**Background**

Fire brigades and plant fire crews need to put water on a fire where the heat or the risk of collapse is too great for people. A specialist maker, selling through fire-equipment dealers, wants a portable four-wheel firefighting robot. It carries a water monitor, drags its own hose and is driven by radio with a video picture. The maker is a small sheet-metal and machining shop with three assemblers and €30,000 for new tools.

**Goals**

- Deliver 30 L/s at 10 bar, adjustable from jet to spray, without the recoil moving the robot.
- Aim from 15° to 60° of elevation and 25° to each side.
- Drive at 1.5 m/s, climb a wet 50% ramp and keep 110 mm clear under the hull.
- Work for 90 minutes of mixed duty on 36 V, which suits the maker's chargers.
- Drop the hose on command and drive out. A gloved hand must be able to free it without power.
- Stop safely on a lost link or a pressed stop button.

**Constraints**

- Two people carry it: 70 kg at most, with batteries.
- It stows whole in a vehicle locker 1,000 mm long, 800 mm wide and 480 mm high.
- The hose has a size 80 snap coupling, up to 120 mm across, for an 81.5 mm spigot.
- The waterway is tested at 15 bar. Electrical parts are sealed to IP65. The robot stands in spray, soot and radiant heat.
- Dealers change a wheel or the monitor without exposing the electronics.
- Volume is 120 a year. The list price is near €30,000, so parts and labour may cost €12,000.

**Design reasoning**

**What the recoil and the locker decide**

1. *Recoil is the ruling load.* At 10 bar water leaves at √(2 × 10⁶ / 1000) = 44.7 m/s, so 30 L/s pushes back with about 1,350 N. The robot is budgeted at 59.5 kg, or 584 N. On wet ground, with friction taken as 0.6, its tyres hold only 350 N. The jet has to be managed, because this weight cannot simply resist it.

2. *The legs move.* With 122 mm under the hull the antennas reach 505 mm, too high for the locker. Folding antennas would cure that more cheaply. Swinging legs also lower the hull by 72 mm for firing and stretch the wheelbase from 596 to 723 mm, so I choose them.

**Water in the middle, electronics at the sides**

3. *Two sealed bays flank an open, drained channel.* One full-width box would save two walls, but a leak at any pipe joint would then flood the electronics. The channel is 200 mm wide and each bay 124 mm inside. A welded duct under the inlet joins the bays.

4. *The hull is 3 mm 5052 sheet, laser-cut and TIG welded.* A cast tub would use up the tool money at 120 a year. Plates of 9.5 mm behind the side walls carry the leg pivots. An 8 mm bed plate takes recoil and hose pull. The carrying rails run 98 mm above the decks and 52 mm clear of the hood's edge. Low rails, with 28 mm under them and 29 mm beside the hood, would be tight for gloves, and a slipping grip could drop the robot on a foot. A carrier's 292 N, drawn 15° outward, pulls sideways with 78 N. On 107 mm that is 8.4 N m, or 42 MPa in the 12.7 mm post if it took it all.

**Legs and wheels**

5. *Each leg is a 6061 arm on a hollow 25 mm steel shaft, turned by a 40 mm crank and a bought 3,000 N push rod.* On level ground the worst case is a front leg in the lowest stance with the barrel at 70°. The tyre carries about 491 N at 118 mm, and its grip adds 115 N at 118 mm, together 72 N m. The rod's shortest lever is 31.6 mm, which gives 95 N m. Its screw locks itself, so no brake is needed. With one wheel hanging free, a front leg carries half of 1,853 N, or 109 N m, and up to 193 N of braked grip makes it 132 N m; the rod's maker must confirm that the locked screw holds this.

6. *The push rods need protection from collisions.* Full speed holds ½ × 59.5 × 1.79² = 95 J, or 48 J for each of two legs. A gas spring between a side's two rods takes about 2,500 N × 18 mm = 45 J; tyre and lift take the rest.

7. *Motors sit in the wheels.* Inboard motors would fill the bays and need a belt round each moving pivot. A 250 W motor gives 1.5 N m. A 21-tooth sun, acetal planets on a fixed carrier and a 105-tooth ring multiply this by five, for about 7 N m after losses. The ramp asks 261 N, or 5.1 N m a wheel. A 3 N m spring brake on the rotor holds 15 N m at the tyre.

**Aiming 30 L/s from a low machine**

8. *The monitor is an in-line double ball.* A riser with elbows would lift the barrel's pivot above its present 251 mm, and the recoil's tipping lever with it. At 10 bar each ball is pushed out with π × 43² × 1 = 5.8 kN. Two 15 mm stainless trunnions hold it, in blind seats that leave the waterway unbroken.

9. *Push rods of 1,500 N pan and tilt it.* The recoil runs through both axes, so they mainly overcome friction: 5.8 kN × 7.5 mm × 0.1 = 4.4 N m, plus seals and the barrel's weight. The shortest levers, 31 and 32 mm, give over 45 N m.

10. *A sleeve sliding 20 mm round a fixed baffle changes jet to fog.* Seat and baffle are 35° cones, so the water hardly loads the sleeve. A 400 N rod has only friction to move. The baffle's 99 mm stem opens the throat to 735 mm². A stem 1 mm shorter would leave 651 mm², and × 44.7 m/s that gives only 29 L/s before losses.

11. *A throttle matches pressure to barrel angle.* It allows 2 bar at 10° and the full 10 from 65°. There the push along the ground is 570 N and the four brakes hold 774 N. The throttle also holds the flow to 30 L/s, by a pressure that the flow test sets, so the recoil stays within 1,350 N. For a low jet at full pressure the operator straps the robot to an anchor by an eye in its floor. The 62 mm butterfly turns on a bronze spindle. At 15 bar its friction is 4,530 N × 7 mm × 0.2 = 6.3 N m, against the bought drive's 10.

12. *The hose release only pushes.* A 400 N rod moves a collar 12 mm to lift the coupling's claws. Because the rod isn't fixed to the fork, two knobs can pull the fork by hand against a 14 to 23 N spring.

**Power and wiring**

13. *Two 36 V, 7 Ah packs slide onto rear docks.* A selector joins them only at matching voltages. The stop button, a lost link or the watchdog opens a contactor. Wheel brakes then close, rods lock themselves, and radios and camera stay on.

14. *The leads of wheels, monitor and hood have their plugs outside the bays.* Wheel cables run behind the arms and through the hollow leg shafts. Monitor cables hang in free loops, as ±30° of pan needs no slip ring. Two spray heads on the pipe stand wet the robot against heat.

**Making**

- Hull, decks and hood: 5052 sheet, cut and bent, then powder coated after welding. Flanges need only straight bends.
- Monitor and nozzle: mostly turned 6061, anodised, with ears and flats milled afterwards.
- Main pipe: 304 tube, 70 × 2.5 mm, welded to turned ends.
- Gears and axles: turned steel. Planets are hobbed acetal.
- Battery case and cap: moulded ASA, the case drafted both ways from its parting plane. With the tyre mould, these take the tool money. The dock is printed.
- Bought: motors, brakes, bearings, push rods, gas springs, valves, drivers, radios, cells, camera and connectors.

**Assembly and service**

1. Weld and coat the hull; fit sockets and loaded trays.
2. Fit pivot housings, anchors, push rods and cranks.
3. Build each leg with its wheel on the bench, push it in and plug it in.
4. Close the bays with gaskets and decks.
5. Build and pressure-test the waterway, then bolt it to the bed plate from below.
6. Fit the tilt rod, hood, knobs and batteries; set the zeros.

Wheels, monitor and hood come off with the bays shut.

**Check against the brief**

- *30 L/s at 10 bar:* met on paper only if the throat itself loses nothing. Through 735 mm², 30 L/s leaves at 40.8 m/s, which needs 8.3 bar. The throttle takes 0.4 bar, and balls and spider an assumed 1.2, one velocity head in a 50 mm bore. That leaves 8.4. If friction and contraction in the throat cost an assumed 3% of the flow, 30 L/s needs 8.9 bar there, and 10 bar gives only about 29 L/s. So the stem must grow to 100 mm: through 818 mm² it needs only 7.1 bar. The flow test has to confirm it.
- *Jet to spray:* pattern to be tested.
- *Recoil doesn't move it:* missed without the strap, which full pressure needs below 65°, so over the whole range asked for. Unstrapped at 10°, 2 bar leaves under 15 L/s. Wet grip, and the strapped robot with its barrel turned aside, are to be tested. At 15° grip alone would need 1,304 / 0.6 − 349 = 1,824 N of weight, or 186 kg. Question for the buyer: may full flow depend on a strap that someone must first tie at the firing spot?
- *Elevation:* met, 10° to 70°.
- *25° to each side:* missed below 27° of elevation, where the hood limits pan. At 15° it is 13°. The hood's shoulders, toe plates and trough walls must be cut back, and more room worked out for the barrel, which would pass the decks' edges by under 1 mm. Strapped at full pressure, 25° of pan at 15° then pushes sideways with 551 N against 560 N of wet grip, so that hold needs working out too.
- *Speed:* met, 220 rpm on a 77.5 mm radius gives 1.79 m/s.
- *Wet 50% ramp:* met on paper without a hose, 261 N needed against 313 N of grip and 361 N of rated drive. The 52 N left pulls barely 1.3 m of charged hose up it; a dry hose's pull has to be worked out.
- *Clearance:* met in the driving stance, 122 mm at the strap eye.
- *90 minutes:* to be tested. 504 Wh allows a mean of 336 W.
- *Mass:* met at the 59.5 kg budget; to be weighed.
- *Locker:* met, 878 × 700 × 433 mm with the legs lowered.
- *Hose coupling and release:* the spigot is 81.5 mm, and the recess leaves 5 mm round a 120 mm coupling. Gloved release is missed: the knobs stand 10 mm from the batteries and 15 mm behind the hood, and need stems that reach past the batteries. At 10 bar the claws carry at least π × 34.5² × 1 = 3.7 kN; at an assumed friction of 0.2 they need 750 N, not 400. Either the pump relieves the hose first, if the buyer agrees, or the release must be stronger. Release under hose tension is to be tested, by rod and by gloved hand.
- *Safe stop:* provided by the contactor, brakes and self-locking rods; to be tested.
- *15 bar:* the pipe wall sees 1.5 × 32.4 / 2.5 = 19 MPa; the assembly is to be tested.
- *IP65 and heat:* to be tested, heat also without the spray, which a dry or dropped hose can't feed.
- *Dealer service:* met, by the outside plugs.
- *Cost:* not costed; parts and labour against €12,000, and three moulds against €30,000, need quotes. Welded sheet, bought self-locking rods and only three kinds of moulded part serve it.

Weak spots remain. At 0.6 of grip, with both axles equally loaded, an upright step over about 77.5 × (1 − cos 62°) = 41 mm stops it; the buyer must say which kerbs matter. Charged hose holds 5 kg of water a metre; at an assumed friction of 0.4, about 18 m uses all the wet grip, so longer runs are laid dry. The rails' grip is to be tried in fire gloves, and their hold in the 3 mm decks to be load-tested.

The model that follows still has the full hood, the 99 mm stem and the short knobs. I hold back its release for these, the legs' hold, the coupling's release and the buyer's answers.

design.py (build123d, millimetres) builds the pieces and their assembly, and ends with product, the parts list, where each made piece names the folder of its shop programs. Its other words: bodies: what moves as one, the first standing still; joins: how the copies of a body hold; joints: a tree, each at 0 in the pose drawn; stops: copies that meet at the end of a range; loops: pins that close a linkage; couples: gears, screws, belts and cables; rolls: how it runs on the floor; springs: their two ends; cables: drawn only; order: each copy with the way it comes from, and how far; show: about six seconds of the product at work; along: threaded on before the wire is fixed; yearly: how many are made in a year; spec: the ratings, loads, sizes and flows of such a product; drives: what moves each axis; tools: tool points with their payload. Part 1 of 5:

FILE: design.py
"""Portable four-wheel-drive firefighting robot. The nozzle points to -x; the robot's left side is -y."""

import math

from build123d import *


# ---------------------------------------------------------------- sizes
T2, T3, T5, T6, T8, T10, T16, T19 = 1.9, 3.04, 4.76, 6.35, 7.94, 9.53, 15.88, 19.05  # stock sheet and plate
PITCH = {3: 0.5, 4: 0.7, 5: 0.8, 6: 1, 8: 1.25, 10: 1.5}
CLEAR = {3: 3.4, 4: 4.5, 5: 5.5, 6: 6.6, 8: 9, 10: 11}
CLINCH = {4: (5.4, 7.9), 5: (6.4, 8.7)}  # shank and body of a self-clinching nut
G18, G14, G212 = (9.728, 0.907), (13.157, 1.337), (75.184, 2.309)  # ISO 228 pipe threads G1/8, G1/4, G2 1/2
CENTRE = (1.5, 2.6)  # radius and depth of a 60 degree centre hole
DOWEL = (8, 14, 4.6)  # hollow dowel round an M6 screw: diameter, length, and how deep it is pressed in
SIDES = (-1, 1)

# Hull
HULL_X, HULL_Y, FLOOR_Z, HULL_TOP = 297, 230, 132, 233
BEND_R = 4
INNER_X, INNER_Y, INNER_FLOOR, INNER_TOP = HULL_X - T3, HULL_Y - T3, FLOOR_Z + T3, HULL_TOP - T3
CHANNEL_Y, CHANNEL_X = 100, (-283, 243)  # drained channel between the two sealed bays
BAY_X, BAY_Y, BAY_STEP = 280, (120, 210), (-202, 154)  # service opening of a bay, narrower at its front
NOTCH_Y, NOTCH_Z = 66, 155  # recess for the inlet and the hose's coupling
CROSS_X, CROSS_H = 222, 25
BED_X, BED_TOP = (60, CROSS_X - 6), INNER_FLOOR + T8
DRAINS = [(x, y) for x in (-260, -120, 20, 235) for y in (-70, 70)]
DUCT_X = 246  # front face of the duct that joins the bays under the inlet
EYE_AT, EYE_R, EYE_WINDOW = (-258, 143), (11, 21), (54, 56)  # tether eye, reached from below
PORTS = [(x, z) for z in (196, 171) for x in (-280, -255, -230)]  # M16 holes in each bulkhead, reached from the open trough
PORT_USE = {-1: ["lamp", "tilt", "spray", "stop", "valve", "pressure"], 1: ["lamp", "camera", "main switch", "throttle", "pan", "release"]}
PORT_BACK, PLUG_TAIL = 10, 43  # how far a socket stands into the bay, and its plug into the channel
REAR_PORT, GLAND_L = (268, 175), 20  # M16 hole in each bulkhead beside the inlet: the vent's on the left, the chopper's cable gland on the right
CHOPPER_X, CHOPPER, CHOPPER_SCREWS = -130, (150, 70, 22), [(x, y) for x in (-60, 60) for y in (-25, 25)]  # on the channel's floor
PANEL_Y, PANEL_SCREWS = 101, [(s * 92, z) for s in SIDES for z in (169, 219)]

# Decks, frames and rails
DECK_Z, DECK_Y, DECK_IN, SKIRT_Z, FRAME_Z = 238, HULL_Y + T3, (104, 139), 218, 136
DECK_STEP_X, GASKET_T, GASKET_HOLE = -216, 3, 7.7
SIDE_FRAME, SIDE_WINDOW = (217, 140), (187, 129, 161)  # half lengths above and below; the window's sill
END_FRAME = (212, 154)
FRONT_WINDOW, REAR_WINDOW = (140, 69, 157), (163, 102, 155)
INNER_SCREWS = [(x, 112) for x in (-200, -100, 0, 130, 205, 287)]  # under hood and dock
DECK_SCREWS = [*((x, 217.5) for x in (-195, -65, 65, 150)), *INNER_SCREWS, (-235, 146.5), (-287, 200), (287, 200)]
SIDE_SCREWS = [(x, 148) for x in (-120, 120)]
END_SCREWS = [(s * y, z) for s in SIDES for y, z in ((143, 147), (195, 221))]
RAIL_D, RAIL_Y, RAIL_Z, RAIL_X, RAIL_SLOPE = 17.462, 205, 345, (-110, 152), 60  # over 50 clear of the hood's edge, for a fire glove
POST_D, POST_X, POST_H = 12.7, 94, 105
ANTENNA, ANTENNA_H = (180, 199), 267
LAMP_Z, LAMP_BOX, LAMP_Y, LAMP_D, CAMERA_D = 196, (114, 42, T19), 40, 22, 18
LAMP_SCREWS = [(y, z) for y in (-20, 20) for z in (-14, 14)]

# Hood
HOOD_Z, HOOD_Y, HOOD_EDGE = 311, 135, (166, 298)
HOOD_FOOT, HOOD_CREASE, HOOD_CREASE_OUT, SHOULDER_END, HOOD_REAR, HOOD_NECK = -268, -100, -108, 175, 250, 97
HOOD_SLOPE = (HOOD_Z - DECK_Z) / (HOOD_CREASE - HOOD_FOOT)
TROUGH_Y, TROUGH_END, SEAM = 122, 132, 0.9
HOOD_SCREWS, HOOD_FEET = [(-175, 126), (-115, 126)], (264, 78)
TRIM_SCREWS = [(x, s * 85) for s in SIDES for x in (162, 232)]
STOP_AT = (162, -47)
SWITCH_AT = (72, 291)  # in the hood's rear panel, above the right release knob

# Batteries
PACK_AT, PACK_SIZE, CAP_T = (260, 146), (124, 81, 84), 3  # length, height, width between the caps
PACK_STEP, PACK_GRIPS = (47, 7), (-33, -11, 11, 33)
DOCK_X, DOCK_Y, DOCK_H, DOCK_STOP = 40, 43, 15, -18
DOVETAIL, LATCH_AT, LATCH_HOLE = (23.5, 29, 8.6), (12, 8.2), 4.2  # half widths at its neck and its tail, and its depth
DOCK_PLAY, DOCK_FLARE, RAIL_RAMP, PACK_KEY = 0.4, (3, 12), 30, 12
PLUG, PLUG_NOSE, PLUG_AT, PLUG_NECK, SOCKET = (21, 12, 18), (16, 7, 8), 2, 14, (20, 14.5, 24)  # width, height, length
DOCK_SCREWS, DOCK_LEAD = [(-16, 26), (16, 26)], -12

# Legs
PIVOT_X, PIVOT_Z, AXLE_OUT, TYRE_R = 243, 190, 55, 77.5
AXLE_DOWN = PIVOT_Z - TYRE_R
LEG_ANGLE = math.degrees(math.atan2(AXLE_OUT, AXLE_DOWN))
LEG_RANGE = (-25, 45)
ARM_Y = 248
WHEEL_Y = ARM_Y + T19
SHAFT_D, SQUARE, SHAFT_BORE, WHEEL_CABLE = 25, 19, 15, 7.5
CRANK_R, CRANK_ANGLE, CRANK_Y = 40, -10, 186.2
PIVOT_SCREWS = [(x, z) for x in (-22.5, 22.5) for z in (-15, 15)]
PIVOT_HOLE, PIVOT_PLATE_X = 38.4, 204
ANCHOR_X, ANCHOR_H, ANCHOR_W, ANCHOR_SLOT, ANCHOR_SCREWS = 49, 32, 38, 19, (-38, 0, 38)
GAS_D, GAS_L, GAS_STROKE, RELIEF = 24.9, 80, 25, 18  # gas spring between the two push rods of a side, and how far each rod can give against it
SENSOR_R, SENSOR_STUD, SENSOR_Y, SENSOR_HOLE = 28, (143, 158), 240.5, (196, 180)
CAP_R, CAP_L, CAP_SCREW, CAP_SLOT = 31, 30, 24, 11
AXLE_D, AXLE_FLATS, AXLE_SQUARE, AXLE_JOURNAL = 16, 13, 10, 71.3
AXLE_WASHER = 30  # recess on both faces of the arm
CLIP_AT = (52, 10)  # cable clip on the arm, along and across it

# Hub motor: z runs outward from the arm's outer face
RIM_R, SHELL_BORE, COVER_PCR = 63, 57, 60
SUN_Z, PLANET_Z, RING_Z, GEAR_AT, GEAR_W, BACKLASH = 21, 42, 105, 54, 10, 0.08  # module 1, 5 : 1
ORBIT = (SUN_Z + PLANET_Z) / 2
HALL_AT, HUB_PCR, STACK, BRAKE_AT, BRAKE_LEAD, BELL_AT = 18.4, 24.5, (25, 43), 31, -16.5, 52
CARRIER_AT = GEAR_AT + GEAR_W + 0.2
BRAKE_L, DISCS_AT, DISCS_T = 17, 9, 5
BEARING_PRESS = 0.009  # N7 for the outer rings, which turn; on the radius
RING_PIN, RING_PIN_AT = (2.98, 6), 55.4  # hole and length of the pins that hold the ring gear, and the radius of their tips
RING_KEY, RING_KEYWAY = GEAR_W - 3, 3.2  # where the key pin stands along the ring, and the width of its open keyway
WAVE_WASHER = (10.2, 13.6, 0.3, 1.15)  # bore, outside, thickness, free height

# Monitor
PAN_X, WATER_Z, NECK_L, NECK_ANGLE, TILT = -12, 220, 92, 20, 29
PAN_RANGE, TILT_RANGE, SLEEVE_TRAVEL, RELEASE_TRAVEL = 30, (10, 70), 20, 12
BALL_R, NECK_R, WATER_R, SOCKET_R, EAR_FLAT, EAR_L, EAR_W, MOUTH, SEAL_AT = 43, 29, 25, 54, 52, 14, 30, 6, 11
PIN_D, PIN_FLOOR, PIN_END, EAR_FLAT_END = 15, 31.5, 53.1, 20
KEEPER_AT, KEEPER_EAR, KEEPER_W = 18, 36, 28  # the keeper plate's screw and heel on the pan socket's lower ear, ahead of the axis, and its width
THRUST_WASHER, KEEPER_RELIEF = (10, 20, 1.5), (23.4, 1.6)  # under the lower trunnion, and the room for its bush's flange
KEEPER_SEAT = (THRUST_WASHER[1] + 0.2, PIN_END - EAR_FLAT + THRUST_WASHER[2])
TILT_X = PAN_X - NECK_L * math.cos(math.radians(NECK_ANGLE))
TILT_Z = WATER_Z + NECK_L * math.sin(math.radians(NECK_ANGLE))
LEVER_Z, LEVER_TIP, LEVER_SCREWS = WATER_Z + PIN_END + T10 / 2, (46, -20), [(-4, -26), (-4, 26)]  # the tip's radius and angle
PAN_EYE, PAN_ANCHOR, PAN_ANCHOR_SCREWS = (28, 152), (18, 20, 10.4), (64, 80)  # the pan rod's rear pin; width, height and slot of the arm that holds it
YOKE_Z = LEVER_Z + T10 / 2 + T6
TAIL_X, TAIL_Z, TAIL_PIN, TAIL_SCREW = 108, 308, 31, 9
LUG, BRACKET_AT, BRACKET_T, BRACKET_SCREWS = (27, 60), 45, 9, [(47, -7), (47, 7)]  # along and above the barrel's axis
BRACKET_FROM, BRACKET_SLOT, TAIL_SLOT = 24, (14.4, 38), 18
COLLAR_AT, SPIDER_AT, SPIDER_T, SLEEVE_AT, BODY_END, NOZZLE_END, JET_GAP = 55, 83, 16, 100, 222, 251, 4
NOZZLE_BORE, BARREL_R, SLEEVE_R, HEAD_R, SPOT = 27, 36, 47, 53, 46
SPRAY_ROD = (72, 200, 58)  # its two eyes along the barrel, and its height above the axis
JET_ANGLE, SEAT_L, BAFFLE_AT, BAFFLE_END, BODY_NECK = 35, 5, 198, 238, (42, 66)

# Waterway
STAND_X, STAND_Y, STAND_TOP = (76, 104), 88, 272
STAND_NECK, STAND_HORN = (24, 280), (56, 288)  # where each begins across the stand, and its top
FLANGE_R, FLANGE_PCR, PILOT_R, PILOT_DEPTH, STAND_BORE = 58, 48, 30, 3.2, 27
FACE_SEAL_R, FACE_GROOVE, VALVE_SEAT = 35, (3.6, 2), 24
STAND_SCREWS, SADDLE_SCREWS, SADDLE_X = (-60, 60), (-35, 35), 197
GALLERY_Z, FEED_Y, FEED_Z, GAUGE_Z, SPRAY_Y = 256, -71, 207, 232, 44
STAND_DRAINS = [(FEED_Y, FEED_Z), (68, GALLERY_Z - 3)]  # one before the spray valve, and one in the gallery's floor behind it
PIPE_D, PIPE_WALL, PIPE_X = 69.85, 2.5, (110, 170)
SOCKET_X, UNION_R, INLET_X, FORK_X, RELEASE_Y, FORK_PCR = 164, 43, 202, 222.2, 74, 47.5
THROTTLE_X, THROTTLE_R, THROTTLE_T, THROTTLE_SCREWS = 187, 31, 18, (-12, 12)  # butterfly valve in the union: its place and bore, the disc's thickness and screws
SPINDLE_D, SPINDLE_FOOT, SPINDLE_SEAL, SPINDLE_SQUARE = 14, -40, 39, (9, 10)  # the square is that of ISO 5211 F03
SPINDLE_SPOT = (18, 1.2, 15.6)  # spot face round the spindle: diameter, depth, and the width of the lead-in for its O-ring
SADDLE_R, SADDLE_CORNER, SADDLE_PLAY, DRIVE_SCREWS = UNION_R + 8, 12, 0.4, (-30, 30)
KNOB_AT, RELEASE_STUD = (80, 36), 40  # pull knobs on the fork, beside and above the pipe's axis; shoulder of the stud that carries the spring
STUD_L = {G18: 8, G14: 12}  # stud ends to ISO 1179-2

# Electronics
TRAY_U, TRAY_H, TRAY_Z = (-215, 245), 86, 183
TRAY_SCREWS = [(-210, 0), (-46, -20), (-46, 20), (211, 0)]
BOARD, BOARD_T, BOARD_HOLES, SPACER = (100, 76), 1.6, [(u, v) for u in (-45, 45) for v in (-33, 33)], 6
ACTUATOR_BOARD_U, CONTROL_BOARD_U, SOCKET_DEPTH = -152, 148, 3
EARS = [(0, -35), (0, 35)]
MODULES = {  # middle on the tray, size, screws, size of its sockets, sockets
    "Radio": ((-72, 0), (46, 80, 22), EARS, (11, 7), {"supply": (-10, 22), "camera": (-10, -22), "antenna": (10, -22)}),
    "Wheel driver": ((24, 0), (134, 80, 28), [(u, v) for u in (-62, 62) for v in (-30, 30)], None, {}),
    "Converter": ((126, 0), (56, 80, 30), EARS, (10, 9), {"in": (20, 0), "out": (12, -24), "logic": (12, 24)}),
    "Contactor": ((173, 0), (34, 80, 30), EARS, (12, 12), {"in": (8, 22), "left": (8, 7.5), "coil": (8, -7.5), "24 V left": (8, -22), "right": (-8, 22), "chopper": (-8, 7.5), "24 V in": (-8, -7.5), "24 V right": (-8, -22)}),
    "Fuse holder": ((200, 0), (16, 80, 24), EARS, (12, 12), {"in": (0, 22), "converter": (0, 0), "contactor": (0, -22)}),
    "Pack selector": ((229, 0), (30, 80, 24), EARS, (12.5, 12.5), {"right pack": (7, -22), "left pack": (7, 22), "out": (-7, -22), "switch": (-7, 0), "CAN": (7, 0)}),
    "Pack terminal": ((229, 0), (24, 80, 20), EARS, (12.5, 12.5), {"pack": (0, 22), "link": (0, -10)}),
}
TRAY_MODULES = {-1: ["Radio", "Wheel driver", "Pack terminal"], 1: ["Radio", "Wheel driver", "Converter", "Contactor", "Fuse holder", "Pack selector"]}
DRIVER_BLOCK, DRIVER_ROWS, DRIVER_PLUG = (24, 40, 20), {"Motor plug": 30, "Bus plug": 10}, (15, 30)  # the wheel driver's sockets face fore and aft from a block on its upper half
SOCKETS = {  # on the boards
    "Actuator board": {
        "front leg": (-32, 29), "rear leg": (-16, 29), "axis 3": (4, 29), "axis 4": (27, 29), "supply": (40, 8), "radio": (40, -10), "throttle": (-21, 7.5),
        "front sensor": (-32, -29), "rear sensor": (-18, -29), "lamp": (-5, -29), "CAN in": (10, -29), "CAN out": (28, -29),
    },
    "Controller board": {
        "supply": (28, 29), "actuators": (4, 29), "radio": (-26, 29), "coil": (43, 8), "stop": (43, -8),
        "left CAN": (-28, -29), "right CAN": (-10, -29), "pressure": (10, -29), "valve": (28, -29),
    },
}

UP, DOWN, AFT, FORE = (0, 0, 1), (0, 0, -1), (1, 0, 0), (-1, 0, 0)
FROM_BASE, FROM_TOP = (Align.CENTER, Align.CENTER, Align.MIN), (Align.CENTER, Align.CENTER, Align.MAX)


# ---------------------------------------------------------------- sketches and features
def polar(radius, degrees):
    return radius * math.cos(math.radians(degrees)), radius * math.sin(math.radians(degrees))


def at(origin, z=UP, x=None):
    """A place with its z along that way."""
    return Location(Plane(origin=origin, x_dir=x, z_dir=z))


def outline(corners, plane=Plane.XY):
    """A sketch through corners (u, v). A third figure rounds the corner or, if negative, chamfers it; (u, v, "arc", r) is reached on an arc."""
    path, rounds = [], []
    for k, (u, v, *more) in enumerate(corners):
        here = Vector(u, v)
        if len(more) == 1 and more[0] < 0:
            path += [(here - (Vector(n[:2]) - here).normalized() * more[0], None) for n in (corners[k - 1], corners[(k + 1) % len(corners)])]
        else:
            path.append((here, more[1] if len(more) == 2 else None))
            rounds += [(here, more[0])] if len(more) == 1 else []
    with BuildSketch() as sketch:
        with BuildLine():
            for (a, _), (b, arc) in zip(path[-1:] + path, path):
                RadiusArc(a, b, arc) if arc else Line(a, b)
        make_face()
        for here, radius in rounds:
            fillet(sketch.vertices().sort_by_distance(here)[0], radius)
    face = sketch.sketch.face()
    return plane * (face if face.normal_at().Z > 0 else -face)


def both_sides(half):
    """The corners of an outline that is symmetric in its first figure."""
    return [*half, *((-c[0], *c[1:]) for c in reversed(half))]


def lobes(circles, plane=Plane.XY):
    """A sketch wrapped tightly round circles (u, v, r), which follow each other anticlockwise."""
    with BuildSketch() as sketch:
        touch = []
        for a, b in zip(circles, circles[1:] + circles[:1]):
            way = math.degrees(math.atan2(b[1] - a[1], b[0] - a[0]) - math.acos((a[2] - b[2]) / math.dist(a[:2], b[:2])))
            touch += [Vector(c[:2]) + Vector(polar(c[2], way)) for c in (a, b)]
        Polygon(*touch, align=None)
        for u, v, r in circles:
            with Locations((u, v)):
                Circle(r)
    return plane * sketch.sketch.face()


def turn(profile):
    """Revolves a half section of (radius, z) about z."""
    revolve(outline(profile, Plane.XZ), Axis.Z)


def holes(d, places, depth=T10):
    """Holes that go in from each place, against its z."""
    with Locations(*places):
        Cylinder(d / 2, depth, align=FROM_TOP, mode=Mode.SUBTRACT)


def drilled(d, places, depth):
    """Blind holes that end in the drill's point."""
    holes(d, places, depth)
    with Locations(*(p * Pos(0, 0, -depth) * Rot(180, 0, 0) for p in places)):
        Cone(d / 2, 0, d / 2 / math.tan(math.radians(59)), align=FROM_BASE, mode=Mode.SUBTRACT)


def tapped(d, places, depth, pitch=None):
    """Blind threads, with the tap drill two pitches deeper."""
    pitch = pitch or PITCH[d]
    drilled(round(d - pitch, 1), places, depth + 2 * pitch)
    holes(d, places, depth)


def sunk(d, places):
    """Lead-ins: 90 degree countersinks, that wide at each place."""
    with Locations(*places):
        Cone(d / 2 - 2, d / 2, 2, align=FROM_TOP, mode=Mode.SUBTRACT)


def both_faces(place, thickness):
    """The places on the two faces of a plate, from one in its middle."""
    return [place * Rot(turned, 0, 0) * Pos(0, 0, thickness / 2) for turned in (0, 180)]


def sheet(thickness, radius, outward, base, *flanges):
    """Bent sheet from the corners of one of its surfaces, which looks outward. A flange is (the number of the facet that it hangs on, its corners); its first two corners lie on the bend."""

    def facet(corners):
        points = [Vector(c[:3]) for c in corners]
        normal = sum((a.cross(b) for a, b in zip(points, points[1:] + points[:1])), Vector()).normalized()
        plane = Plane(points[0], points[1] - points[0], normal)
        return outline([((q := plane.to_local_coords(p)).X, q.Y, *c[3:]) for p, c in zip(points, corners)], plane), normal

    def strip(a, b, across):
        return Face(Wire.make_polygon([a, b, b + across, a + across]))

    face, normal = facet(base)
    faces, normals, bends = [face], [normal if normal.dot(Vector(outward)) > 0 else -normal], []
    for parent, corners in flanges:
        face, normal = facet(corners)
        a, b, out = Vector(corners[0][:3]), Vector(corners[1][:3]), normals[parent]
        along = (b - a).normalized()
        onward, back = normal.cross(along), out.cross(along)
        back = back if faces[parent].is_inside((a + b) / 2 + back) else -back
        angle, convex = (-back).get_angle(onward), onward.dot(out) < 0
        reach = radius + thickness * convex
        setback = reach * math.tan(math.radians(angle / 2))
        faces[parent] = faces[parent].cut(strip(a - along - back, b + along - back, back * (setback + 1))).faces()[0]
        faces.append(face.cut(strip(a - along - onward, b + along - onward, onward * (setback + 1))).faces()[0])
        hinge = Axis(a + back * setback + out * (-reach if convex else reach), onward.cross(back))
        bends.append(Solid.revolve(strip(a + back * setback, b + back * setback, -out * thickness), angle, hinge))
        normals.append(out.rotate(Axis((0, 0, 0), hinge.direction), angle))
    add([*(Solid.extrude(f, -n * thickness) for f, n in zip(faces, normals)), *bends])


def gear(module, teeth, thinner, tip=1.0, root=1.25):
    """An involute gear's outline, 20 degrees, with a tooth on +x."""
    pitch = module * teeth / 2
    base, top, bottom = pitch * math.cos(math.radians(20)), pitch + tip * module, pitch - root * module
    start = max(base, bottom)

    def half(r):
        roll = math.acos(min(base / r, 1))
        return math.degrees((math.pi * module / 2 - thinner) / (2 * pitch) + math.tan(math.radians(20)) - math.radians(20) - math.tan(roll) + roll)

    edges, radii = [], (start, (start + top) / 2, top)
    for k in range(teeth):
        mid = 360 * k / teeth
        edges += [Edge.make_three_point_arc(*(polar(r, mid + s * half(r)) for r in radii)) for s in SIDES]
        edges += [Edge.make_line(polar(bottom, mid + s * half(start)), polar(start, mid + s * half(start))) for s in SIDES if start > bottom]
        edges.append(Edge.make_line(polar(top, mid - half(top)), polar(top, mid + half(top))))
        edges.append(Edge.make_line(polar(bottom, mid + half(start)), polar(bottom, mid + 360 / teeth - half(start))))
    face = Face(Wire(edges))
    return face if face.normal_at().Z > 0 else -face


def circle_of(radius, count, z=0, first=0):
    """Places on a bolt circle."""
    return [Pos(*polar(radius, first + 360 * k / count), z) for k in range(count)]


# ---------------------------------------------------------------- hull: 5052 sheet, TIG welded, powder coated
STAND_MID, SADDLE_MID = sum(STAND_X) / 2, SADDLE_X + T16 / 2
BED_SCREWS = [*((STAND_MID, y) for y in STAND_SCREWS), *((SADDLE_MID, y) for y in SADDLE_SCREWS)]
LEAD_AT = (PACK_AT[0], PACK_AT[1] + DOCK_LEAD)  # where a battery's leads go down into the bay


def on_side(points, side, y=HULL_Y):
    return [at((x, side * y, z), (0, side, 0), AFT) for x, z in points]


def on_end(points, end, x=HULL_X):
    return [at((end * x, y, z), (end, 0, 0), UP) for y, z in points]


def on_top(points, z, sides=(1,)):
    return [Pos(x, s * y, z) for s in sides for x, y in points]


def under(points, z):
    return [at((x, y, z), DOWN, AFT) for x, y in points]


def fore_and_aft(points):
    return [(s * x, z) for s in SIDES for x, z in points]


def make_hull_tub():
    with BuildPart() as tub:
        floor = [(x * HULL_X, y * HULL_Y, FLOOR_Z) for x, y in ((-1, -1), (1, -1), (1, 1), (-1, 1))]
        walls = [(0, [(x * HULL_X, s * HULL_Y, z) for x, z in ((-1, FLOOR_Z), (1, FLOOR_Z), (1, INNER_TOP), (-1, INNER_TOP))]) for s in SIDES]
        sheet(T3, BEND_R, DOWN, floor, *walls)
        for s in SIDES:
            holes(PIVOT_HOLE, on_side(fore_and_aft([(PIVOT_X, PIVOT_Z)]), s))
            holes(CLEAR[6], on_side(fore_and_aft([(PIVOT_X + x, PIVOT_Z + z) for x, z in PIVOT_SCREWS]), s))
            holes(CLINCH[5][0], on_side(fore_and_aft([SENSOR_STUD]), s))
            holes(CLINCH[4][0], on_side(SIDE_SCREWS, s))
            holes(8.2, on_side(fore_and_aft([SENSOR_HOLE]), s))  # for the potentiometers' sockets
        holes(CLEAR[6], under([(x, s * CRANK_Y) for x in ANCHOR_SCREWS for s in SIDES], FLOOR_Z))
        holes(10, under(BED_SCREWS, FLOOR_Z))
        holes(14, under(DRAINS, FLOOR_Z))
        holes(CLEAR[4], under([(CHOPPER_X + x, y) for x, y in CHOPPER_SCREWS], FLOOR_Z))
        with BuildSketch(Plane.XY.offset(FLOOR_Z)), Locations((EYE_AT[0], 0)):
            RectangleRounded(*EYE_WINDOW, 12)
        extrude(amount=T3, mode=Mode.SUBTRACT)
    return tub.part


def end_wall(end, notch=()):
    half = [(INNER_Y, INNER_FLOOR, BEND_R + 0.5), (INNER_Y, INNER_TOP), *notch]
    extrude(outline(both_sides(half), Plane.YZ.offset(end * HULL_X)), T3, (-end, 0, 0))
    holes(CLINCH[4][0], on_end(END_SCREWS, end))


def make_hull_front():
    with BuildPart() as front:
        end_wall(-1)
        holes(CLEAR[4], on_end([(y, LAMP_Z + z) for y, z in LAMP_SCREWS], -1))
        holes(CAMERA_D + 1, on_end([(0, LAMP_Z)], -1))
        holes(17, on_end([(s * LAMP_Y, LAMP_Z) for s in SIDES], -1))  # the lamps' plugs pass here
    return front.part


def make_hull_rear():
    with BuildPart() as rear:
        end_wall(1, [(NOTCH_Y, INNER_TOP), (NOTCH_Y, NOTCH_Z, 30)])
        holes(CLINCH[4][0], on_end(PANEL_SCREWS, 1))
    return rear.part


def make_rear_panel():
    """One of two that guard the hull beside the hose's coupling; x runs outward from the pipe's axis, y up."""
    with BuildPart() as panel:
        low, high = NOTCH_Z + 1 - WATER_Z, HULL_TOP - 1 - WATER_Z
        toe = polar(NOTCH_Y, -60)
        extrude(outline([(toe[0], low, 1), (PANEL_Y, low, 2), (PANEL_Y, high, 2), (NOTCH_Y, high, 2), (NOTCH_Y, 0), (*toe, "arc", NOTCH_Y)]), T2 / 2, both=True)
        holes(CLEAR[4], on_top([(y, z - WATER_Z) for y, z in PANEL_SCREWS], T2))
    return panel.part


def bay_plan(side=1):
    corners = [(-BAY_X, BAY_Y[1]), (-BAY_X, BAY_STEP[1]), BAY_STEP, (BAY_STEP[0], BAY_Y[0]), (BAY_X, BAY_Y[0]), (BAY_X, BAY_Y[1])]
    return [(x, side * y, 5) for x, y in corners]


def make_hull_top():
    with BuildPart() as top:
        edge = INNER_Y + 1.5  # leaves a corner for the weld
        half = [(edge, -HULL_X), (edge, HULL_X), (NOTCH_Y, HULL_X), (NOTCH_Y, CHANNEL_X[1], 4), (CHANNEL_Y, CHANNEL_X[1], 4), (CHANNEL_Y, CHANNEL_X[0], 10)]
        extrude(outline([(x, y, *r) for y, x, *r in both_sides(half)], Plane.XY.offset(INNER_TOP)), T3)
        for s in SIDES:
            extrude(outline(bay_plan(s), Plane.XY.offset(INNER_TOP)), T3, mode=Mode.SUBTRACT)
        holes(CLINCH[4][0], on_top([*DECK_SCREWS, HOOD_FEET], HULL_TOP, SIDES))
    return top.part


def make_bulkhead():
    with BuildPart() as wall:
        duct = [(DUCT_X + T3, INNER_FLOOR), (DUCT_X + T3, NOTCH_Z - T3, BEND_R), (INNER_X, NOTCH_Z - T3)]
        extrude(outline([(-INNER_X, INNER_TOP), (-INNER_X, INNER_FLOOR), *duct, (INNER_X, INNER_TOP)], Plane.XZ), T3 / 2, both=True)
        holes(16.2, on_side([*PORTS, REAR_PORT], 1, T3))
        holes(CLEAR[4], on_side([(u, TRAY_Z + v) for u, v in TRAY_SCREWS], 1, T3))
    return wall.part


def make_cross_member():  # ties the bulkheads between the leg pivots, with two limber holes
    with BuildPart() as member:
        half = [(55, 0), (55, 10, 4), (85, 10, 4), (85, 0), (CHANNEL_Y, 0), (CHANNEL_Y, CROSS_H)]
        extrude(outline(both_sides(half), Plane.YZ), T3 / 2, both=True)
    return member.part


def make_cable_duct():  # seal-welded to floor, rear wall and bulkheads; plugs pass through it from bay to bay
    with BuildPart() as duct:
        top = [(x, s * CHANNEL_Y, NOTCH_Z) for x, s in ((DUCT_X, -1), (INNER_X, -1), (INNER_X, 1), (DUCT_X, 1))]
        front = [(DUCT_X, s * CHANNEL_Y, z) for s, z in ((-1, NOTCH_Z), (1, NOTCH_Z), (1, INNER_FLOOR), (-1, INNER_FLOOR))]
        sheet(T3, BEND_R, UP, top, (0, front))
    return duct.part


def make_tether_eye():  # a strap from here to an anchor ahead takes the recoil of a low jet at full pressure, and holds the nose down
    with BuildPart() as eye:
        with BuildSketch(Plane.XZ):
            with Locations((-INNER_X, INNER_FLOOR)):
                Rectangle(INNER_X - CROSS_X - T3 / 2, CROSS_H, align=Align.MIN)
            with Locations(EYE_AT):
                Circle(EYE_R[1])
                Circle(EYE_R[0], mode=Mode.SUBTRACT)
        extrude(amount=T8 / 2, both=True)
    return eye.part


def make_pivot_plate():
    """Welded all round inside the side wall, it leads a leg's moments into top and end wall; x outward and y up from the pivot."""
    with BuildPart() as plate:
        near, far, low, high = PIVOT_PLATE_X - PIVOT_X, INNER_X - PIVOT_X, INNER_FLOOR + BEND_R - PIVOT_Z, INNER_TOP - PIVOT_Z
        extrude(outline([(near, low), (far, low), (far, high), (near, high)]), T10 / 2, both=True)
        holes(PIVOT_HOLE, [Pos(0, 0, T10 / 2)])
        holes(CLEAR[6], on_top(PIVOT_SCREWS, T10 / 2))
    return plate.part


def make_bed_plate():  # takes the monitor's recoil and the pull of the hose
    with BuildPart() as bed:
        half = [(CHANNEL_Y, BED_X[0], -10), (CHANNEL_Y, BED_X[1], -10)]
        extrude(outline([(x, y, c) for y, x, c in both_sides(half)]), T8)
        holes(CLEAR[8], on_top(BED_SCREWS, T8))
    return bed.part


# ---------------------------------------------------------------- decks, frames, rails, lamp housing
def deck_plan(outer):
    return [(-HULL_X, outer), (HULL_X, outer), (HULL_X, DECK_IN[0]), (DECK_STEP_X, DECK_IN[0], 3), (DECK_STEP_X, DECK_IN[1], 3), (-HULL_X, DECK_IN[1])]


def make_deck(side=-1):
    """The lid of a side bay, bent down into the side frame."""
    with BuildPart() as deck:
        top = [(x, side * y, DECK_Z, *r) for x, y, *r in deck_plan(DECK_Y)]
        half = [(HULL_X, DECK_Z), (HULL_X, SKIRT_Z), (SIDE_FRAME[0], SKIRT_Z, 8), (SIDE_FRAME[1], FRAME_Z, 3)]
        skirt = both_sides(half)
        sheet(T3, BEND_R, UP, top, (0, [(x, side * DECK_Y, z, *r) for x, z, *r in skirt[-1:] + skirt[:-1]]))
        window = both_sides([(SIDE_WINDOW[0], SKIRT_Z, 1.5), (SIDE_WINDOW[1], SIDE_WINDOW[2], 1.5)])
        extrude(outline(window, Plane.XZ.offset(-side * DECK_Y)), T3, (0, -side, 0), mode=Mode.SUBTRACT)
        holes(CLEAR[4], on_top(DECK_SCREWS, DECK_Z, [side]) + on_side(SIDE_SCREWS, side, DECK_Y), T3)
        holes(CLEAR[5], on_side(fore_and_aft([SENSOR_STUD]), side, DECK_Y))
        holes(16.2, on_top([ANTENNA, LEAD_AT], DECK_Z, [side]))
        holes(CLINCH[4][0], on_top([*HOOD_SCREWS, *((PACK_AT[0] + x, PACK_AT[1] + y) for x, y in DOCK_SCREWS)], DECK_Z, [side]))
    return deck.part


def make_left_deck():
    return make_deck(-1)


def make_right_deck():
    return make_deck(1)


def make_deck_gasket():  # closed-cell EPDM, squeezed by 35 % down to the spacers in its holes
    with BuildPart() as gasket:
        extrude(outline(deck_plan(INNER_Y)), GASKET_T / 2, both=True)
        extrude(outline(bay_plan()), GASKET_T, both=True, mode=Mode.SUBTRACT)
        holes(GASKET_HOLE, on_top(DECK_SCREWS, GASKET_T))
    return gasket.part


def end_frame(end, window):
    half = [(END_FRAME[1], FRAME_Z, 3), (END_FRAME[0], SKIRT_Z, 3), (DECK_Y, SKIRT_Z, 1.5), (DECK_Y, DECK_Z, 5), (window[0], DECK_Z, 1.5), (window[1], window[2], 3)]
    extrude(outline(both_sides(half), Plane.YZ.offset(end * HULL_X)), T3, (end, 0, 0))
    holes(CLEAR[4], on_end(END_SCREWS, end, HULL_X + T3))


def make_front_frame():
    with BuildPart() as frame:
        end_frame(-1, FRONT_WINDOW)
    return frame.part


def make_rear_frame():
    with BuildPart() as frame:
        end_frame(1, REAR_WINDOW)
    return frame.part


RAIL_L, RAIL_FOOT_L = RAIL_X[1] - RAIL_X[0], (RAIL_Z - DECK_Z) / math.sin(math.radians(RAIL_SLOPE))
POST_IN = DECK_Z + POST_H - RAIL_Z + RAIL_D / 2  # how deep the post stands in the rail


def mitred_bar(length, start, end):
    """Round bar along x; a mitre moves its cut by tan(mitre) for each mm of z."""
    with Locations(at((-RAIL_D, 0, 0), AFT)):
        Cylinder(RAIL_D / 2, length + 2 * RAIL_D, align=FROM_BASE)
    for x, mitre, keep in ((0, start, Keep.TOP), (length, end, Keep.BOTTOM)):
        split(bisect_by=Plane((x, 0, 0), z_dir=(1, 0, -math.tan(math.radians(mitre)))), keep=keep)


def make_rail():
    with BuildPart() as rail:
        mitred_bar(RAIL_L, -RAIL_SLOPE / 2, 0)
        drilled(POST_D + 0.1, under([(POST_X - RAIL_X[0], 0)], -RAIL_D / 2), POST_IN)
    return rail.part


def make_rail_foot():
    with BuildPart() as foot:
        mitred_bar(RAIL_FOOT_L, RAIL_SLOPE - 90, RAIL_SLOPE / 2)
    return foot.part


def make_rail_post():
    with BuildPart() as post:
        Cylinder(POST_D / 2, POST_H, align=FROM_BASE)
    return post.part


def make_lamp_housing():
    with BuildPart() as housing:
        with BuildSketch():
            RectangleRounded(*LAMP_BOX[:2], 10)
        extrude(amount=LAMP_BOX[2])
        holes(LAMP_D + 0.1, on_top([(s * LAMP_Y, 0) for s in SIDES], LAMP_BOX[2]), LAMP_BOX[2])
        holes(CAMERA_D + 0.1, on_top([(0, 0)], LAMP_BOX[2]), LAMP_BOX[2])
        tapped(4, under(LAMP_SCREWS, 0), 8.5)
    return housing.part


# ---------------------------------------------------------------- hood: 5052 sheet, TIG welded, powder coated
SHOULDER_CORNERS = [Vector(HOOD_CREASE, HOOD_Y, HOOD_Z), Vector(HOOD_CREASE_OUT, *HOOD_EDGE)]
SHOULDER_PLANES = [Plane(SHOULDER_CORNERS[0], z_dir=(SHOULDER_CORNERS[1] - SHOULDER_CORNERS[0]).cross(Vector(-1, 0, -slope))) for slope in (0, HOOD_SLOPE)]


def under_shoulder(facet, y, x=None, z=None):
    """On the underside of the shoulder's top (0) or slope (1): z at that x, or x at that z."""
    n, o = SHOULDER_PLANES[facet].z_dir, SHOULDER_PLANES[facet].offset(-T2).origin
    return o.Z - (n.X * (x - o.X) + n.Y * (y - o.Y)) / n.Z if z is None else o.X - (n.Z * (z - o.Z) + n.Y * (y - o.Y)) / n.X


def make_hood_top():
    with BuildPart() as hood:
        half = [(HOOD_Y, HOOD_CREASE), (HOOD_Y, SHOULDER_END), (HOOD_NECK, SHOULDER_END, 2), (HOOD_NECK, HOOD_REAR)]
        trough = both_sides([(TROUGH_Y, HOOD_CREASE, 6), (TROUGH_Y, -60, 20), (88, 10, 20), (88, 105, 20), (45, TROUGH_END, 20)])
        top = [(x, y, HOOD_Z, *r) for y, x, *r in both_sides(half) + trough[::-1]]
        panel = both_sides([(HOOD_NECK, HOOD_Z), (HOOD_NECK, HULL_TOP + T2), (NOTCH_Y, HULL_TOP + T2), (NOTCH_Y, WATER_Z + NOTCH_Y, 34)])
        foot = [(HOOD_REAR, NOTCH_Y), (HOOD_REAR, HOOD_NECK), (HOOD_FEET[0] + 8, HOOD_NECK, 4), (HOOD_FEET[0] + 8, NOTCH_Y, 4)]
        feet = [(1, [(x, s * y, HULL_TOP + T2, *r) for x, y, *r in foot]) for s in SIDES]
        sheet(T2, 2, UP, top, (0, [(HOOD_REAR, y, z, *r) for y, z, *r in panel[-1:] + panel[:-1]]), *feet)
        holes(CLEAR[4], on_top([HOOD_FEET], HULL_TOP + T2, SIDES))
        holes(CLINCH[4][0], on_top(TRIM_SCREWS, HOOD_Z))
        holes(22.3, on_top([STOP_AT], HOOD_Z))  # IEC 60947-5-1 button hole
        holes(10, on_end([(s * KNOB_AT[0], WATER_Z + KNOB_AT[1]) for s in SIDES], 1, HOOD_REAR), T2)  # for the release knobs
        holes(16.2, on_end([SWITCH_AT], 1, HOOD_REAR), T2)
    return hood.part


def make_shoulder(side=-1):
    with BuildPart() as shoulder:
        inner, outer = SHOULDER_CORNERS
        toe = DECK_Z + T2  # the lower edge of its underside meets the deck
        top = [inner, outer, Vector(SHOULDER_END, *HOOD_EDGE), Vector(SHOULDER_END, HOOD_Y, HOOD_Z)]
        slope = [inner, outer, *(p + Vector(-1 / HOOD_SLOPE, 0, -1) * (p.Z - toe) for p in (outer, inner))]
        top, slope = ([(p.X, side * (p.Y + SEAM), p.Z) for p in corners] for corners in (top, slope))
        sheet(T2, 2, UP, top, (0, slope))
    return shoulder.part


def make_left_shoulder():
    return make_shoulder(-1)


def make_right_shoulder():
    return make_shoulder(1)


def make_hood_side(side=-1):
    with BuildPart() as wall:
        y, foot, roof = HOOD_EDGE[0] - 1, DECK_Z + 0.1, HOOD_Z - T2
        eave = under_shoulder(0, y - SEAM, x=0) - 0.05
        flank = [(SHOULDER_END, foot), (SHOULDER_END, eave), (under_shoulder(1, y - SEAM, z=eave) + 0.3, eave, 4), (under_shoulder(1, y - SEAM, z=foot + 2) + 0.3, foot + 2)]
        flank.append((flank[-1][0], foot))
        back = [(y, foot), (y, eave), (y - 5, eave), (HOOD_Y, roof - 0.3), (HOOD_Y - 5, roof), (HOOD_NECK, roof), (HOOD_NECK, foot)]
        cheek = [(SHOULDER_END, foot), (SHOULDER_END, roof), (HOOD_REAR - T2, roof, 3), (HOOD_REAR - T2, foot)]
        sheet(T2, 2, (0, side, 0), [(x, side * y, z, *r) for x, z, *r in flank], (0, [(SHOULDER_END, side * u, z) for u, z in back]), (1, [(x, side * HOOD_NECK, z, *r) for x, z, *r in cheek]))
    return wall.part


def make_left_hood_side():
    return make_hood_side(-1)


def make_right_hood_side():
    return make_hood_side(1)


def make_trough_wall(side=-1):
    with BuildPart() as wall:
        y, nose, end = HOOD_Y + SEAM + T2 + 0.5, -230, 10
        eave = under_shoulder(0, y - SEAM, x=0) - 0.05
        rise = under_shoulder(1, y - SEAM, z=eave) + 0.3
        upright = [(nose, DECK_Z), (end, DECK_Z), (end, eave), (rise, eave, 4), (nose, eave + (nose - rise) * HOOD_SLOPE)]
        flange = [(nose, y), (end, y), (end, CHANNEL_Y, 3), (DECK_STEP_X - 2, CHANNEL_Y, 3), (nose, y - 12, 3)]
        sheet(T2, 2, (0, side, 0), [(x, side * y, z, *r) for x, z, *r in upright], (0, [(x, side * u, DECK_Z, *r) for x, u, *r in flange]))
        holes(CLEAR[4], on_top(HOOD_SCREWS, DECK_Z + T2, [side]))
        holes(9, on_top([p for p in INNER_SCREWS if p[0] < end], DECK_Z + T2, [side]))  # for the heads of the deck's screws
    return wall.part


def make_toe_plate():
    """Widens the foot of a shoulder toward the trough; x runs up the slope, y inward."""
    with BuildPart() as plate:
        extrude(outline([(0, 0), (80, 0), (80, 8, 3), (45, 31, 10), (0, 31, 3)]), T2 / 2, both=True)
    return plate.part


def make_left_trough_wall():
    return make_trough_wall(-1)


def make_right_trough_wall():
    return make_trough_wall(1)


def make_rear_trim():
    with BuildPart() as trim:
        half = [(HOOD_NECK, HOOD_REAR - 4, 2), (HOOD_NECK, 148, 2), (72, 148, 2), (72, 208, 3)]
        extrude(outline([(x, y, r) for y, x, r in both_sides(half)]), T2)
        holes(CLEAR[4], on_top(TRIM_SCREWS, T2))
    return trim.part


# ---------------------------------------------------------------- battery packs: y is up, z the way they slide out
PACK_END, PACK_WALL, PACK_DRAFT = PACK_SIZE[2] / 2, 3, 0.011  # moulded, parted in the middle
PACK_LEADS, CELLS_AT = PLUG_AT + PLUG[2] / 2, 11.1  # where the plug's neck passes the floor, and how high the cells lie
RAIL_TIP, LATCH_MOUTH = (DOVETAIL[0], 0.4 - DOVETAIL[2]), (DOVETAIL[1] + 2, LATCH_AT[1] - DOCK_H, LATCH_AT[0])
NOSE_DOWN = PLUG[1] / 2 + 0.5  # of the plug, under the pack's floor


def pack_shape(inset=0):
    length, height, _ = PACK_SIZE
    shape = outline(both_sides([(PACK_STEP[0] - 1, 0, 5), (*PACK_STEP, 2), (length / 2 - 5, PACK_STEP[1] + 4, 7), (length / 2 + 1, height * 0.56, 50), (length / 2 - 5, height, 15)]))
    return offset(shape, -inset, mode=Mode.PRIVATE).face() if inset else shape


def drafted(section, start, end, mode=Mode.ADD):
    """Lofts section(inset) along z, thinner the further from the parting plane."""
    loft([Pos(0, 0, z) * section(abs(z) * PACK_DRAFT) for z in (start, 0, end)], ruled=True, mode=mode)


def rib(foot, tip, thick):
    """The section of a rib from a point of the wall's face, as a function of its inset."""
    (u, v), lean = foot, (tip[0] - foot[0]) / (tip[1] - foot[1])
    root, half = v + math.copysign(1.5, v - tip[1]), lambda inset: (thick / 2 - inset) * math.hypot(1, lean)
    return lambda inset: outline([(u + lean * (y - v) + s * half(inset), y) for y, s in ((root, -1), (root, 1), *((tip[1] + math.copysign(inset, v - tip[1]), s) for s in (1, -1)))])


def pack_rail(side):
    """The section of a dovetail rail, as a function of its inset."""
    neck, tail, deep = DOVETAIL
    corners = lambda i: [(neck - 3 + i, 1.5), (neck - i, 1.5), (neck - i, tail - neck + 0.6 - deep - i), (tail - 2 * i, 0.6 - deep), (tail - 2 * i, i - deep), (neck - 3 + i, i - deep)]
    return lambda inset: outline([(side * x, y) for x, y in corners(inset)])


def make_battery_case(with_holes=True):
    with BuildPart() as case:
        neck, tail, deep = DOVETAIL
        drafted(pack_shape, -PACK_END, PACK_END)
        drafted(lambda inset: pack_shape(PACK_WALL - inset), -PACK_END, PACK_END, Mode.SUBTRACT)
        for s in SIDES:  # dovetail rails, whose ramped noses push the plunger back, and bearers for the cells
            drafted(pack_rail(s), DOCK_STOP, 40)
            ramp = [(s * (neck - 0.1), DOCK_STOP), (s * (tail + 1), DOCK_STOP), (s * (tail + 1), DOCK_STOP + (tail + 1.1 - neck) / math.tan(math.radians(RAIL_RAMP)))]
            extrude(outline(ramp, Plane.XZ.offset(1)), deep, (0, -1, 0), mode=Mode.SUBTRACT)
            drafted(rib((s * 21, PACK_WALL), (s * 21, CELLS_AT), 2), -24, 24)
        drafted(rib((PACK_KEY, 0), (PACK_KEY, -deep), 3), DOCK_STOP, 40)  # clocks the plug; the wrong way round it meets the dock's key block
        if with_holes:
            holes(PLUG_NECK + 0.5, [at((0, 0, PACK_LEADS), (0, -1, 0))], PACK_WALL)  # the plug's neck is potted into it
            holes(LATCH_HOLE, [at((s * LATCH_MOUTH[0], *LATCH_MOUTH[1:]), (s, 0, 0)) for s in SIDES], 12)  # for the plunger, with 0.6 of play
    return case.part


def make_battery_cap():
    with BuildPart() as cap:
        taper = PACK_END * PACK_DRAFT
        extrude(pack_shape(taper), CAP_T)
        chamfer(cap.faces().sort_by(Axis.Z)[-1].edges(), 1.5)
        extrude(pack_shape(PACK_WALL - taper + 0.1), -2.5)  # spigot, glued into the case
        extrude(pack_shape(PACK_WALL - taper + 1.7), -2.5, mode=Mode.SUBTRACT)
        with BuildSketch(), Locations(*((x, PACK_SIZE[1]) for x in PACK_GRIPS)):  # grips, which reach over the case's top
            Rectangle(12, 3.2)
        extrude(amount=1.5)
        with BuildSketch(), Locations(*((x, PACK_SIZE[1] + 0.7) for x in PACK_GRIPS)):
            Rectangle(12, 1.8)
        extrude(amount=-6, taper=2)
    return cap.part


def make_battery_dock():
    """Its y runs outward."""
    with BuildPart() as dock:
        neck, tail, deep = DOVETAIL
        with BuildSketch():
            RectangleRounded(2 * DOCK_X, 2 * DOCK_Y, 4)
        extrude(amount=DOCK_H)
        top, low = DOCK_H + 1, DOCK_H - deep - DOCK_PLAY
        groove = lambda y, wider: outline(both_sides([(neck + wider, top), (neck + wider, low + tail - neck + 1.2), (tail + wider, low + 1.2), (tail + wider, low)]), Plane.XZ.offset(-y))
        loft([groove(DOCK_STOP, DOCK_PLAY), groove(DOCK_Y - DOCK_FLARE[1], DOCK_PLAY), groove(DOCK_Y, DOCK_PLAY + DOCK_FLARE[0])], ruled=True, mode=Mode.SUBTRACT)
        with Locations((PACK_KEY + 1, DOCK_Y - 5.5, 0)):  # key block
            Box(7, 11, DOCK_H - 1, align=FROM_BASE)
        with Locations((0, (PLUG_AT + DOCK_Y) / 2, DOCK_H - PLUG[1] - 0.6)):  # way for the plug, which drains outward
            Box(PLUG[0] + 1.2, DOCK_Y - PLUG_AT, DOCK_H, align=FROM_BASE, mode=Mode.SUBTRACT)
        with Locations((0, PLUG_AT - SOCKET[2] / 2, 0)):  # window for the socket
            Box(SOCKET[0] + 0.5, SOCKET[2] + 0.5, DOCK_H, align=FROM_BASE, mode=Mode.SUBTRACT)
        x, y = INNER_SCREWS[-1]
        holes(9, on_top([(s * (x - PACK_AT[0]), y - PACK_AT[1]) for s in SIDES], DOCK_H), DOCK_H)  # for the deck's corner screw
        holes(CLEAR[4], on_top(DOCK_SCREWS, DOCK_H), DOCK_H)
        holes(8.5, on_top(DOCK_SCREWS, DOCK_H), DOCK_H - 3)
        latches = [at((s * DOCK_X, *LATCH_AT), (s, 0, 0)) for s in SIDES]
        holes(7, latches, 6)  # for M6 heat-set inserts
        holes(6.4, latches, 15)
    return dock.part


def make_tray():  # carries and cools the electronics of one bay
    with BuildPart() as tray:
        with BuildSketch(), Locations((sum(TRAY_U) / 2, 0)):
            RectangleRounded(TRAY_U[1] - TRAY_U[0], TRAY_H, 5)
        extrude(amount=T5)
        holes(4, on_top(TRAY_SCREWS + sorted({(u + du, v + dv) for (u, v), _, screws, _, _ in MODULES.values() for du, dv in screws}), T5))
        holes(3, on_top([(u + du, dv) for u in (ACTUATOR_BOARD_U, CONTROL_BOARD_U) for du, dv in BOARD_HOLES], T5))
    return tray.part


def make_bare_board():
    with BuildPart() as board:
        with BuildSketch():
            Rectangle(*BOARD)
        extrude(amount=BOARD_T)
        holes(3.2, on_top(BOARD_HOLES, BOARD_T))
    return board.part


def make_actuator_board():
    return make_bare_board()


def make_controller_board():
    return make_bare_board()

# ---------------------------------------------------------------- legs: x outward, y up, about the pivot
ALONG_ARM = Rot(0, 0, LEG_ANGLE - 90)  # turns x toward the axle
ARM_L = math.hypot(AXLE_OUT, AXLE_DOWN)


def axle_section(play=0):
    with BuildSketch() as section:
        Circle((AXLE_D + play) / 2)
        Rectangle(2 * AXLE_D, AXLE_FLATS + play, mode=Mode.INTERSECT)
    return section.sketch.face()


def make_leg_arm():
    with BuildPart() as arm:
        extrude(lobes([(0, 0, 22), (-6, -58, 10), (AXLE_OUT, -AXLE_DOWN, CAP_R)]), T19 / 2, both=True)
        with Locations(ALONG_ARM):
            Box(SQUARE, SQUARE, T19, mode=Mode.SUBTRACT)
        sunk(SQUARE + 2, both_faces(ALONG_ARM, T19))
        axle = ALONG_ARM * Pos(ARM_L, 0)
        extrude(axle * axle_section(), T19 / 2, both=True, mode=Mode.SUBTRACT)
        holes(AXLE_WASHER, both_faces(axle, T19), T3)
        sunk(AXLE_FLATS + 2, both_faces(axle, T19 - 2 * T3))
        holes(4, [ALONG_ARM * Pos(*p, T19 / 2) for p in ((ARM_L, -CAP_SCREW), (ARM_L, CAP_SCREW), CLIP_AT)], T19)
        holes(5, [Pos(*polar(SENSOR_R, CRANK_ANGLE - 90), T19 / 2)], T19)
    return arm.part


def make_axle_washer():  # spreads the axle's shoulder and its nut over 500 mm2 of the arm
    with BuildPart() as washer:
        Cylinder(AXLE_WASHER / 2 - 0.3, T3, align=FROM_BASE)
        extrude(axle_section(0.2), T3, mode=Mode.SUBTRACT)
    return washer.part


def make_crank():
    with BuildPart() as crank:
        tip = polar(CRANK_R, CRANK_ANGLE - 90)
        extrude(lobes([(0, 0, 19), (*tip, 9.5)]), T10 / 2, both=True)
        with Locations(ALONG_ARM):
            Box(SQUARE, SQUARE, T10, mode=Mode.SUBTRACT)
        sunk(SQUARE + 2, both_faces(ALONG_ARM, T10))
        holes(8, [Pos(*tip, T10 / 2)])
    return crank.part


# Shaft and housing: z runs outward from the hull's side
CRANK_FACE, ARM_FACE = CRANK_Y + T10 / 2 - HULL_Y, ARM_Y - HULL_Y
SHAFT_END, CLIP_GROOVE = ARM_FACE + T19 - 0.5, CRANK_FACE - T10 - 0.05
JOURNAL, SHAFT_COLLAR, SHAFT_PORT = SHAFT_D / 2 - 0.03, 18, 13
SQUARE_CORNER = 11.8  # the crank's square passes inside the O-ring, which then rides up a 19 degree cone
SHAFT_WASHER = (8.4, 30, 1.5)
PORT_AT = at((SHAFT_COLLAR, 0, 10.8), AFT)
SHAFT_BEND = (-3, 13.2)  # where the wheel's cable turns from the port into the bore
LEG_SHAFT = [
    (SHAFT_BORE / 2, CLIP_GROOVE - 4.5, -0.5), (9.45, CLIP_GROOVE - 4.5, -0.8), (9.45, CLIP_GROOVE - 1.3), (9, CLIP_GROOVE - 1.3), (9, CLIP_GROOVE), (9.45, CLIP_GROOVE),
    (SQUARE_CORNER, CLIP_GROOVE + 1.3), (SQUARE_CORNER, CRANK_FACE), (JOURNAL, CRANK_FACE + 2), (JOURNAL, 3.6), (SHAFT_COLLAR, 3.6, -0.5), (SHAFT_COLLAR, ARM_FACE, -0.3),
    (JOURNAL, ARM_FACE), (JOURNAL, SHAFT_END - 2), (9.4, SHAFT_END), (0, SHAFT_END), (0, ARM_FACE - 0.5), (SHAFT_BORE / 2, ARM_FACE - 0.5),
]
HOUSING_END, HOUSING_SEAT = CRANK_FACE + 1.6, -T3 - T10
PIVOT_FLANGE = (37, 19)  # radius and thickness
PIVOT_SEAL_R, PIVOT_GROOVE = 33.5, (2.7, 1.5)  # the 65 x 2 O-ring seals on the pivot plate outside the screws, whose holes are blind
BUSH_R, LAND_R, GLAND_R, GLAND = SHAFT_D / 2 + 1.5, SHAFT_D / 2 + 0.05, SHAFT_D / 2 + 1.95, (-16.1, -19.25)  # the shaft's 24.5 x 2.5 O-ring lies in a land between the bushes
PIVOT_HOUSING = [
    (BUSH_R, HOUSING_END, -0.4), (19, HOUSING_END, -0.5), (19, HOUSING_SEAT - PIVOT_FLANGE[1]), (PIVOT_FLANGE[0], HOUSING_SEAT - PIVOT_FLANGE[1], -3),
    (PIVOT_FLANGE[0], HOUSING_SEAT, -0.5), (19, HOUSING_SEAT), (19, 2, -0.5), (BUSH_R, 2, -0.4),
    (BUSH_R, -13.4), (LAND_R, -13.4, -0.3), (LAND_R, GLAND[0]), (GLAND_R, GLAND[0]), (GLAND_R, GLAND[1]), (LAND_R, GLAND[1]), (LAND_R, -22, -0.3), (BUSH_R, -22),
]


def flats(across, start, end, count=4):
    """Flats along z, that far apart."""
    with Locations(*(Rot(0, 0, 90 + 360 * k / count) * Pos(across / 2 + 10, 0, start) for k in range(count))):
        Box(20, 60, end - start, align=FROM_BASE, mode=Mode.SUBTRACT)


def make_leg_shaft():
    with BuildPart() as shaft:
        turn(LEG_SHAFT)
        flats(SQUARE - 0.04, CLIP_GROOVE, CRANK_FACE)
        flats(SQUARE - 0.04, ARM_FACE, SHAFT_END)
        tapped(8, [Pos(0, 0, SHAFT_END)], 12)
        holes(SHAFT_PORT, [PORT_AT], SHAFT_COLLAR)  # the wheel's cable comes in here
    return shaft.part


def make_pivot_housing():
    with BuildPart() as housing:
        turn(PIVOT_HOUSING)
        with BuildSketch(Plane.XY.offset(HOUSING_SEAT)):
            Circle(PIVOT_SEAL_R + PIVOT_GROOVE[0] / 2)
            Circle(PIVOT_SEAL_R - PIVOT_GROOVE[0] / 2, mode=Mode.SUBTRACT)
        extrude(amount=-PIVOT_GROOVE[1], mode=Mode.SUBTRACT)
        tapped(6, on_top(PIVOT_SCREWS, HOUSING_SEAT), 14)
    return housing.part


def make_rod_anchor():
    """The robot's weight pulls the rear pins of a side's two push rods to the outer ends of its slots. A blow that folds a leg inward drives that pin
    along its slot against the gas spring between them: 2150 to 2950 N over 18 mm take 45 J, and with tyre and lift 48 J, a leg's share at 1.79 m/s."""
    with BuildPart() as anchor:
        end = ANCHOR_X + 10.5
        extrude(outline(both_sides([(end, 0), (end, ANCHOR_H + 16, -4)]), Plane.XZ), ANCHOR_W / 2, both=True)
        holes(GAS_D + 0.1, [at((end, 0, ANCHOR_H), AFT)], 2 * end)
        with BuildSketch(Plane.XY.offset(ANCHOR_SLOT)), Locations(*((s * end, 0) for s in SIDES)):
            RectangleRounded(2 * (end - 16), 20.4, 8)
        extrude(amount=ANCHOR_H, mode=Mode.SUBTRACT)
        with BuildSketch(Plane.XZ), Locations(*fore_and_aft([(ANCHOR_X - RELIEF / 2, ANCHOR_H)])):
            SlotCenterToCenter(RELIEF, 8.05)
        extrude(amount=ANCHOR_W / 2, both=True, mode=Mode.SUBTRACT)
        tapped(6, under([(x, 0) for x in ANCHOR_SCREWS], 0), 13.5)
    return anchor.part


AXLE_CAP = [(0, CAP_L - 3), (17, CAP_L - 3), (17, 0, -0.5), (CAP_R, 0, -0.5), (CAP_R, CAP_L, -2.5), (0, CAP_L)]


def make_axle_cap():
    with BuildPart() as cap:
        turn(AXLE_CAP)
        slot = both_sides([(CAP_SLOT / 2, 0), (CAP_SLOT / 2, CAP_L - 3, 5)])  # the cable leaves toward the pivot
        extrude(outline(slot, Plane.YZ), CAP_R, FORE, mode=Mode.SUBTRACT)
        seats = on_top([(0, s * CAP_SCREW) for s in SIDES], CAP_L)
        holes(CLEAR[4], seats, CAP_L)
        holes(8, seats, 5)
    return cap.part


# ---------------------------------------------------------------- hub motor
AXLE_TIP, AXLE_THREAD, AXLE_PORT, SQUARE_END = -28, -16.5, 18.8, CARRIER_AT + T6 - 0.15
HUB_CORES = [(2.1, 1.2, -2.3, 18.8), (2.1, 2.4, 0, 18.8), (2.1, 1.2, 2.3, 18.8), (2.4, -1.6, 1.4, 21.4), (1.8, -1.6, -1.3, 21.4)]  # three phases, signals, brake: diameter, place in the bore, height in the port
AXLE = [
    (4, AXLE_TIP, -0.5), (7, AXLE_TIP, -1), (7, AXLE_THREAD - 2.5), (6, AXLE_THREAD - 2.5), (6, AXLE_THREAD), (AXLE_D / 2 - 0.02, AXLE_THREAD, -1), (AXLE_D / 2 - 0.02, 0), (10, 0, -0.5),
    (10, 13.5), (11.8, 13.5), (11.8, 25), (9.02, 25), (9.02, BRAKE_AT, -0.5), (7.3, BRAKE_AT), (7.3, 35), (6.003, 35), (6.003, 45.5), (5.95, 46), (5.95, SQUARE_END),
    (4.99, SQUARE_END), (4.99, 77.3, -0.5), (CENTRE[0], 77.3), (0, 77.3 - CENTRE[1]), (0, 23.8), (4, 23.8),
]
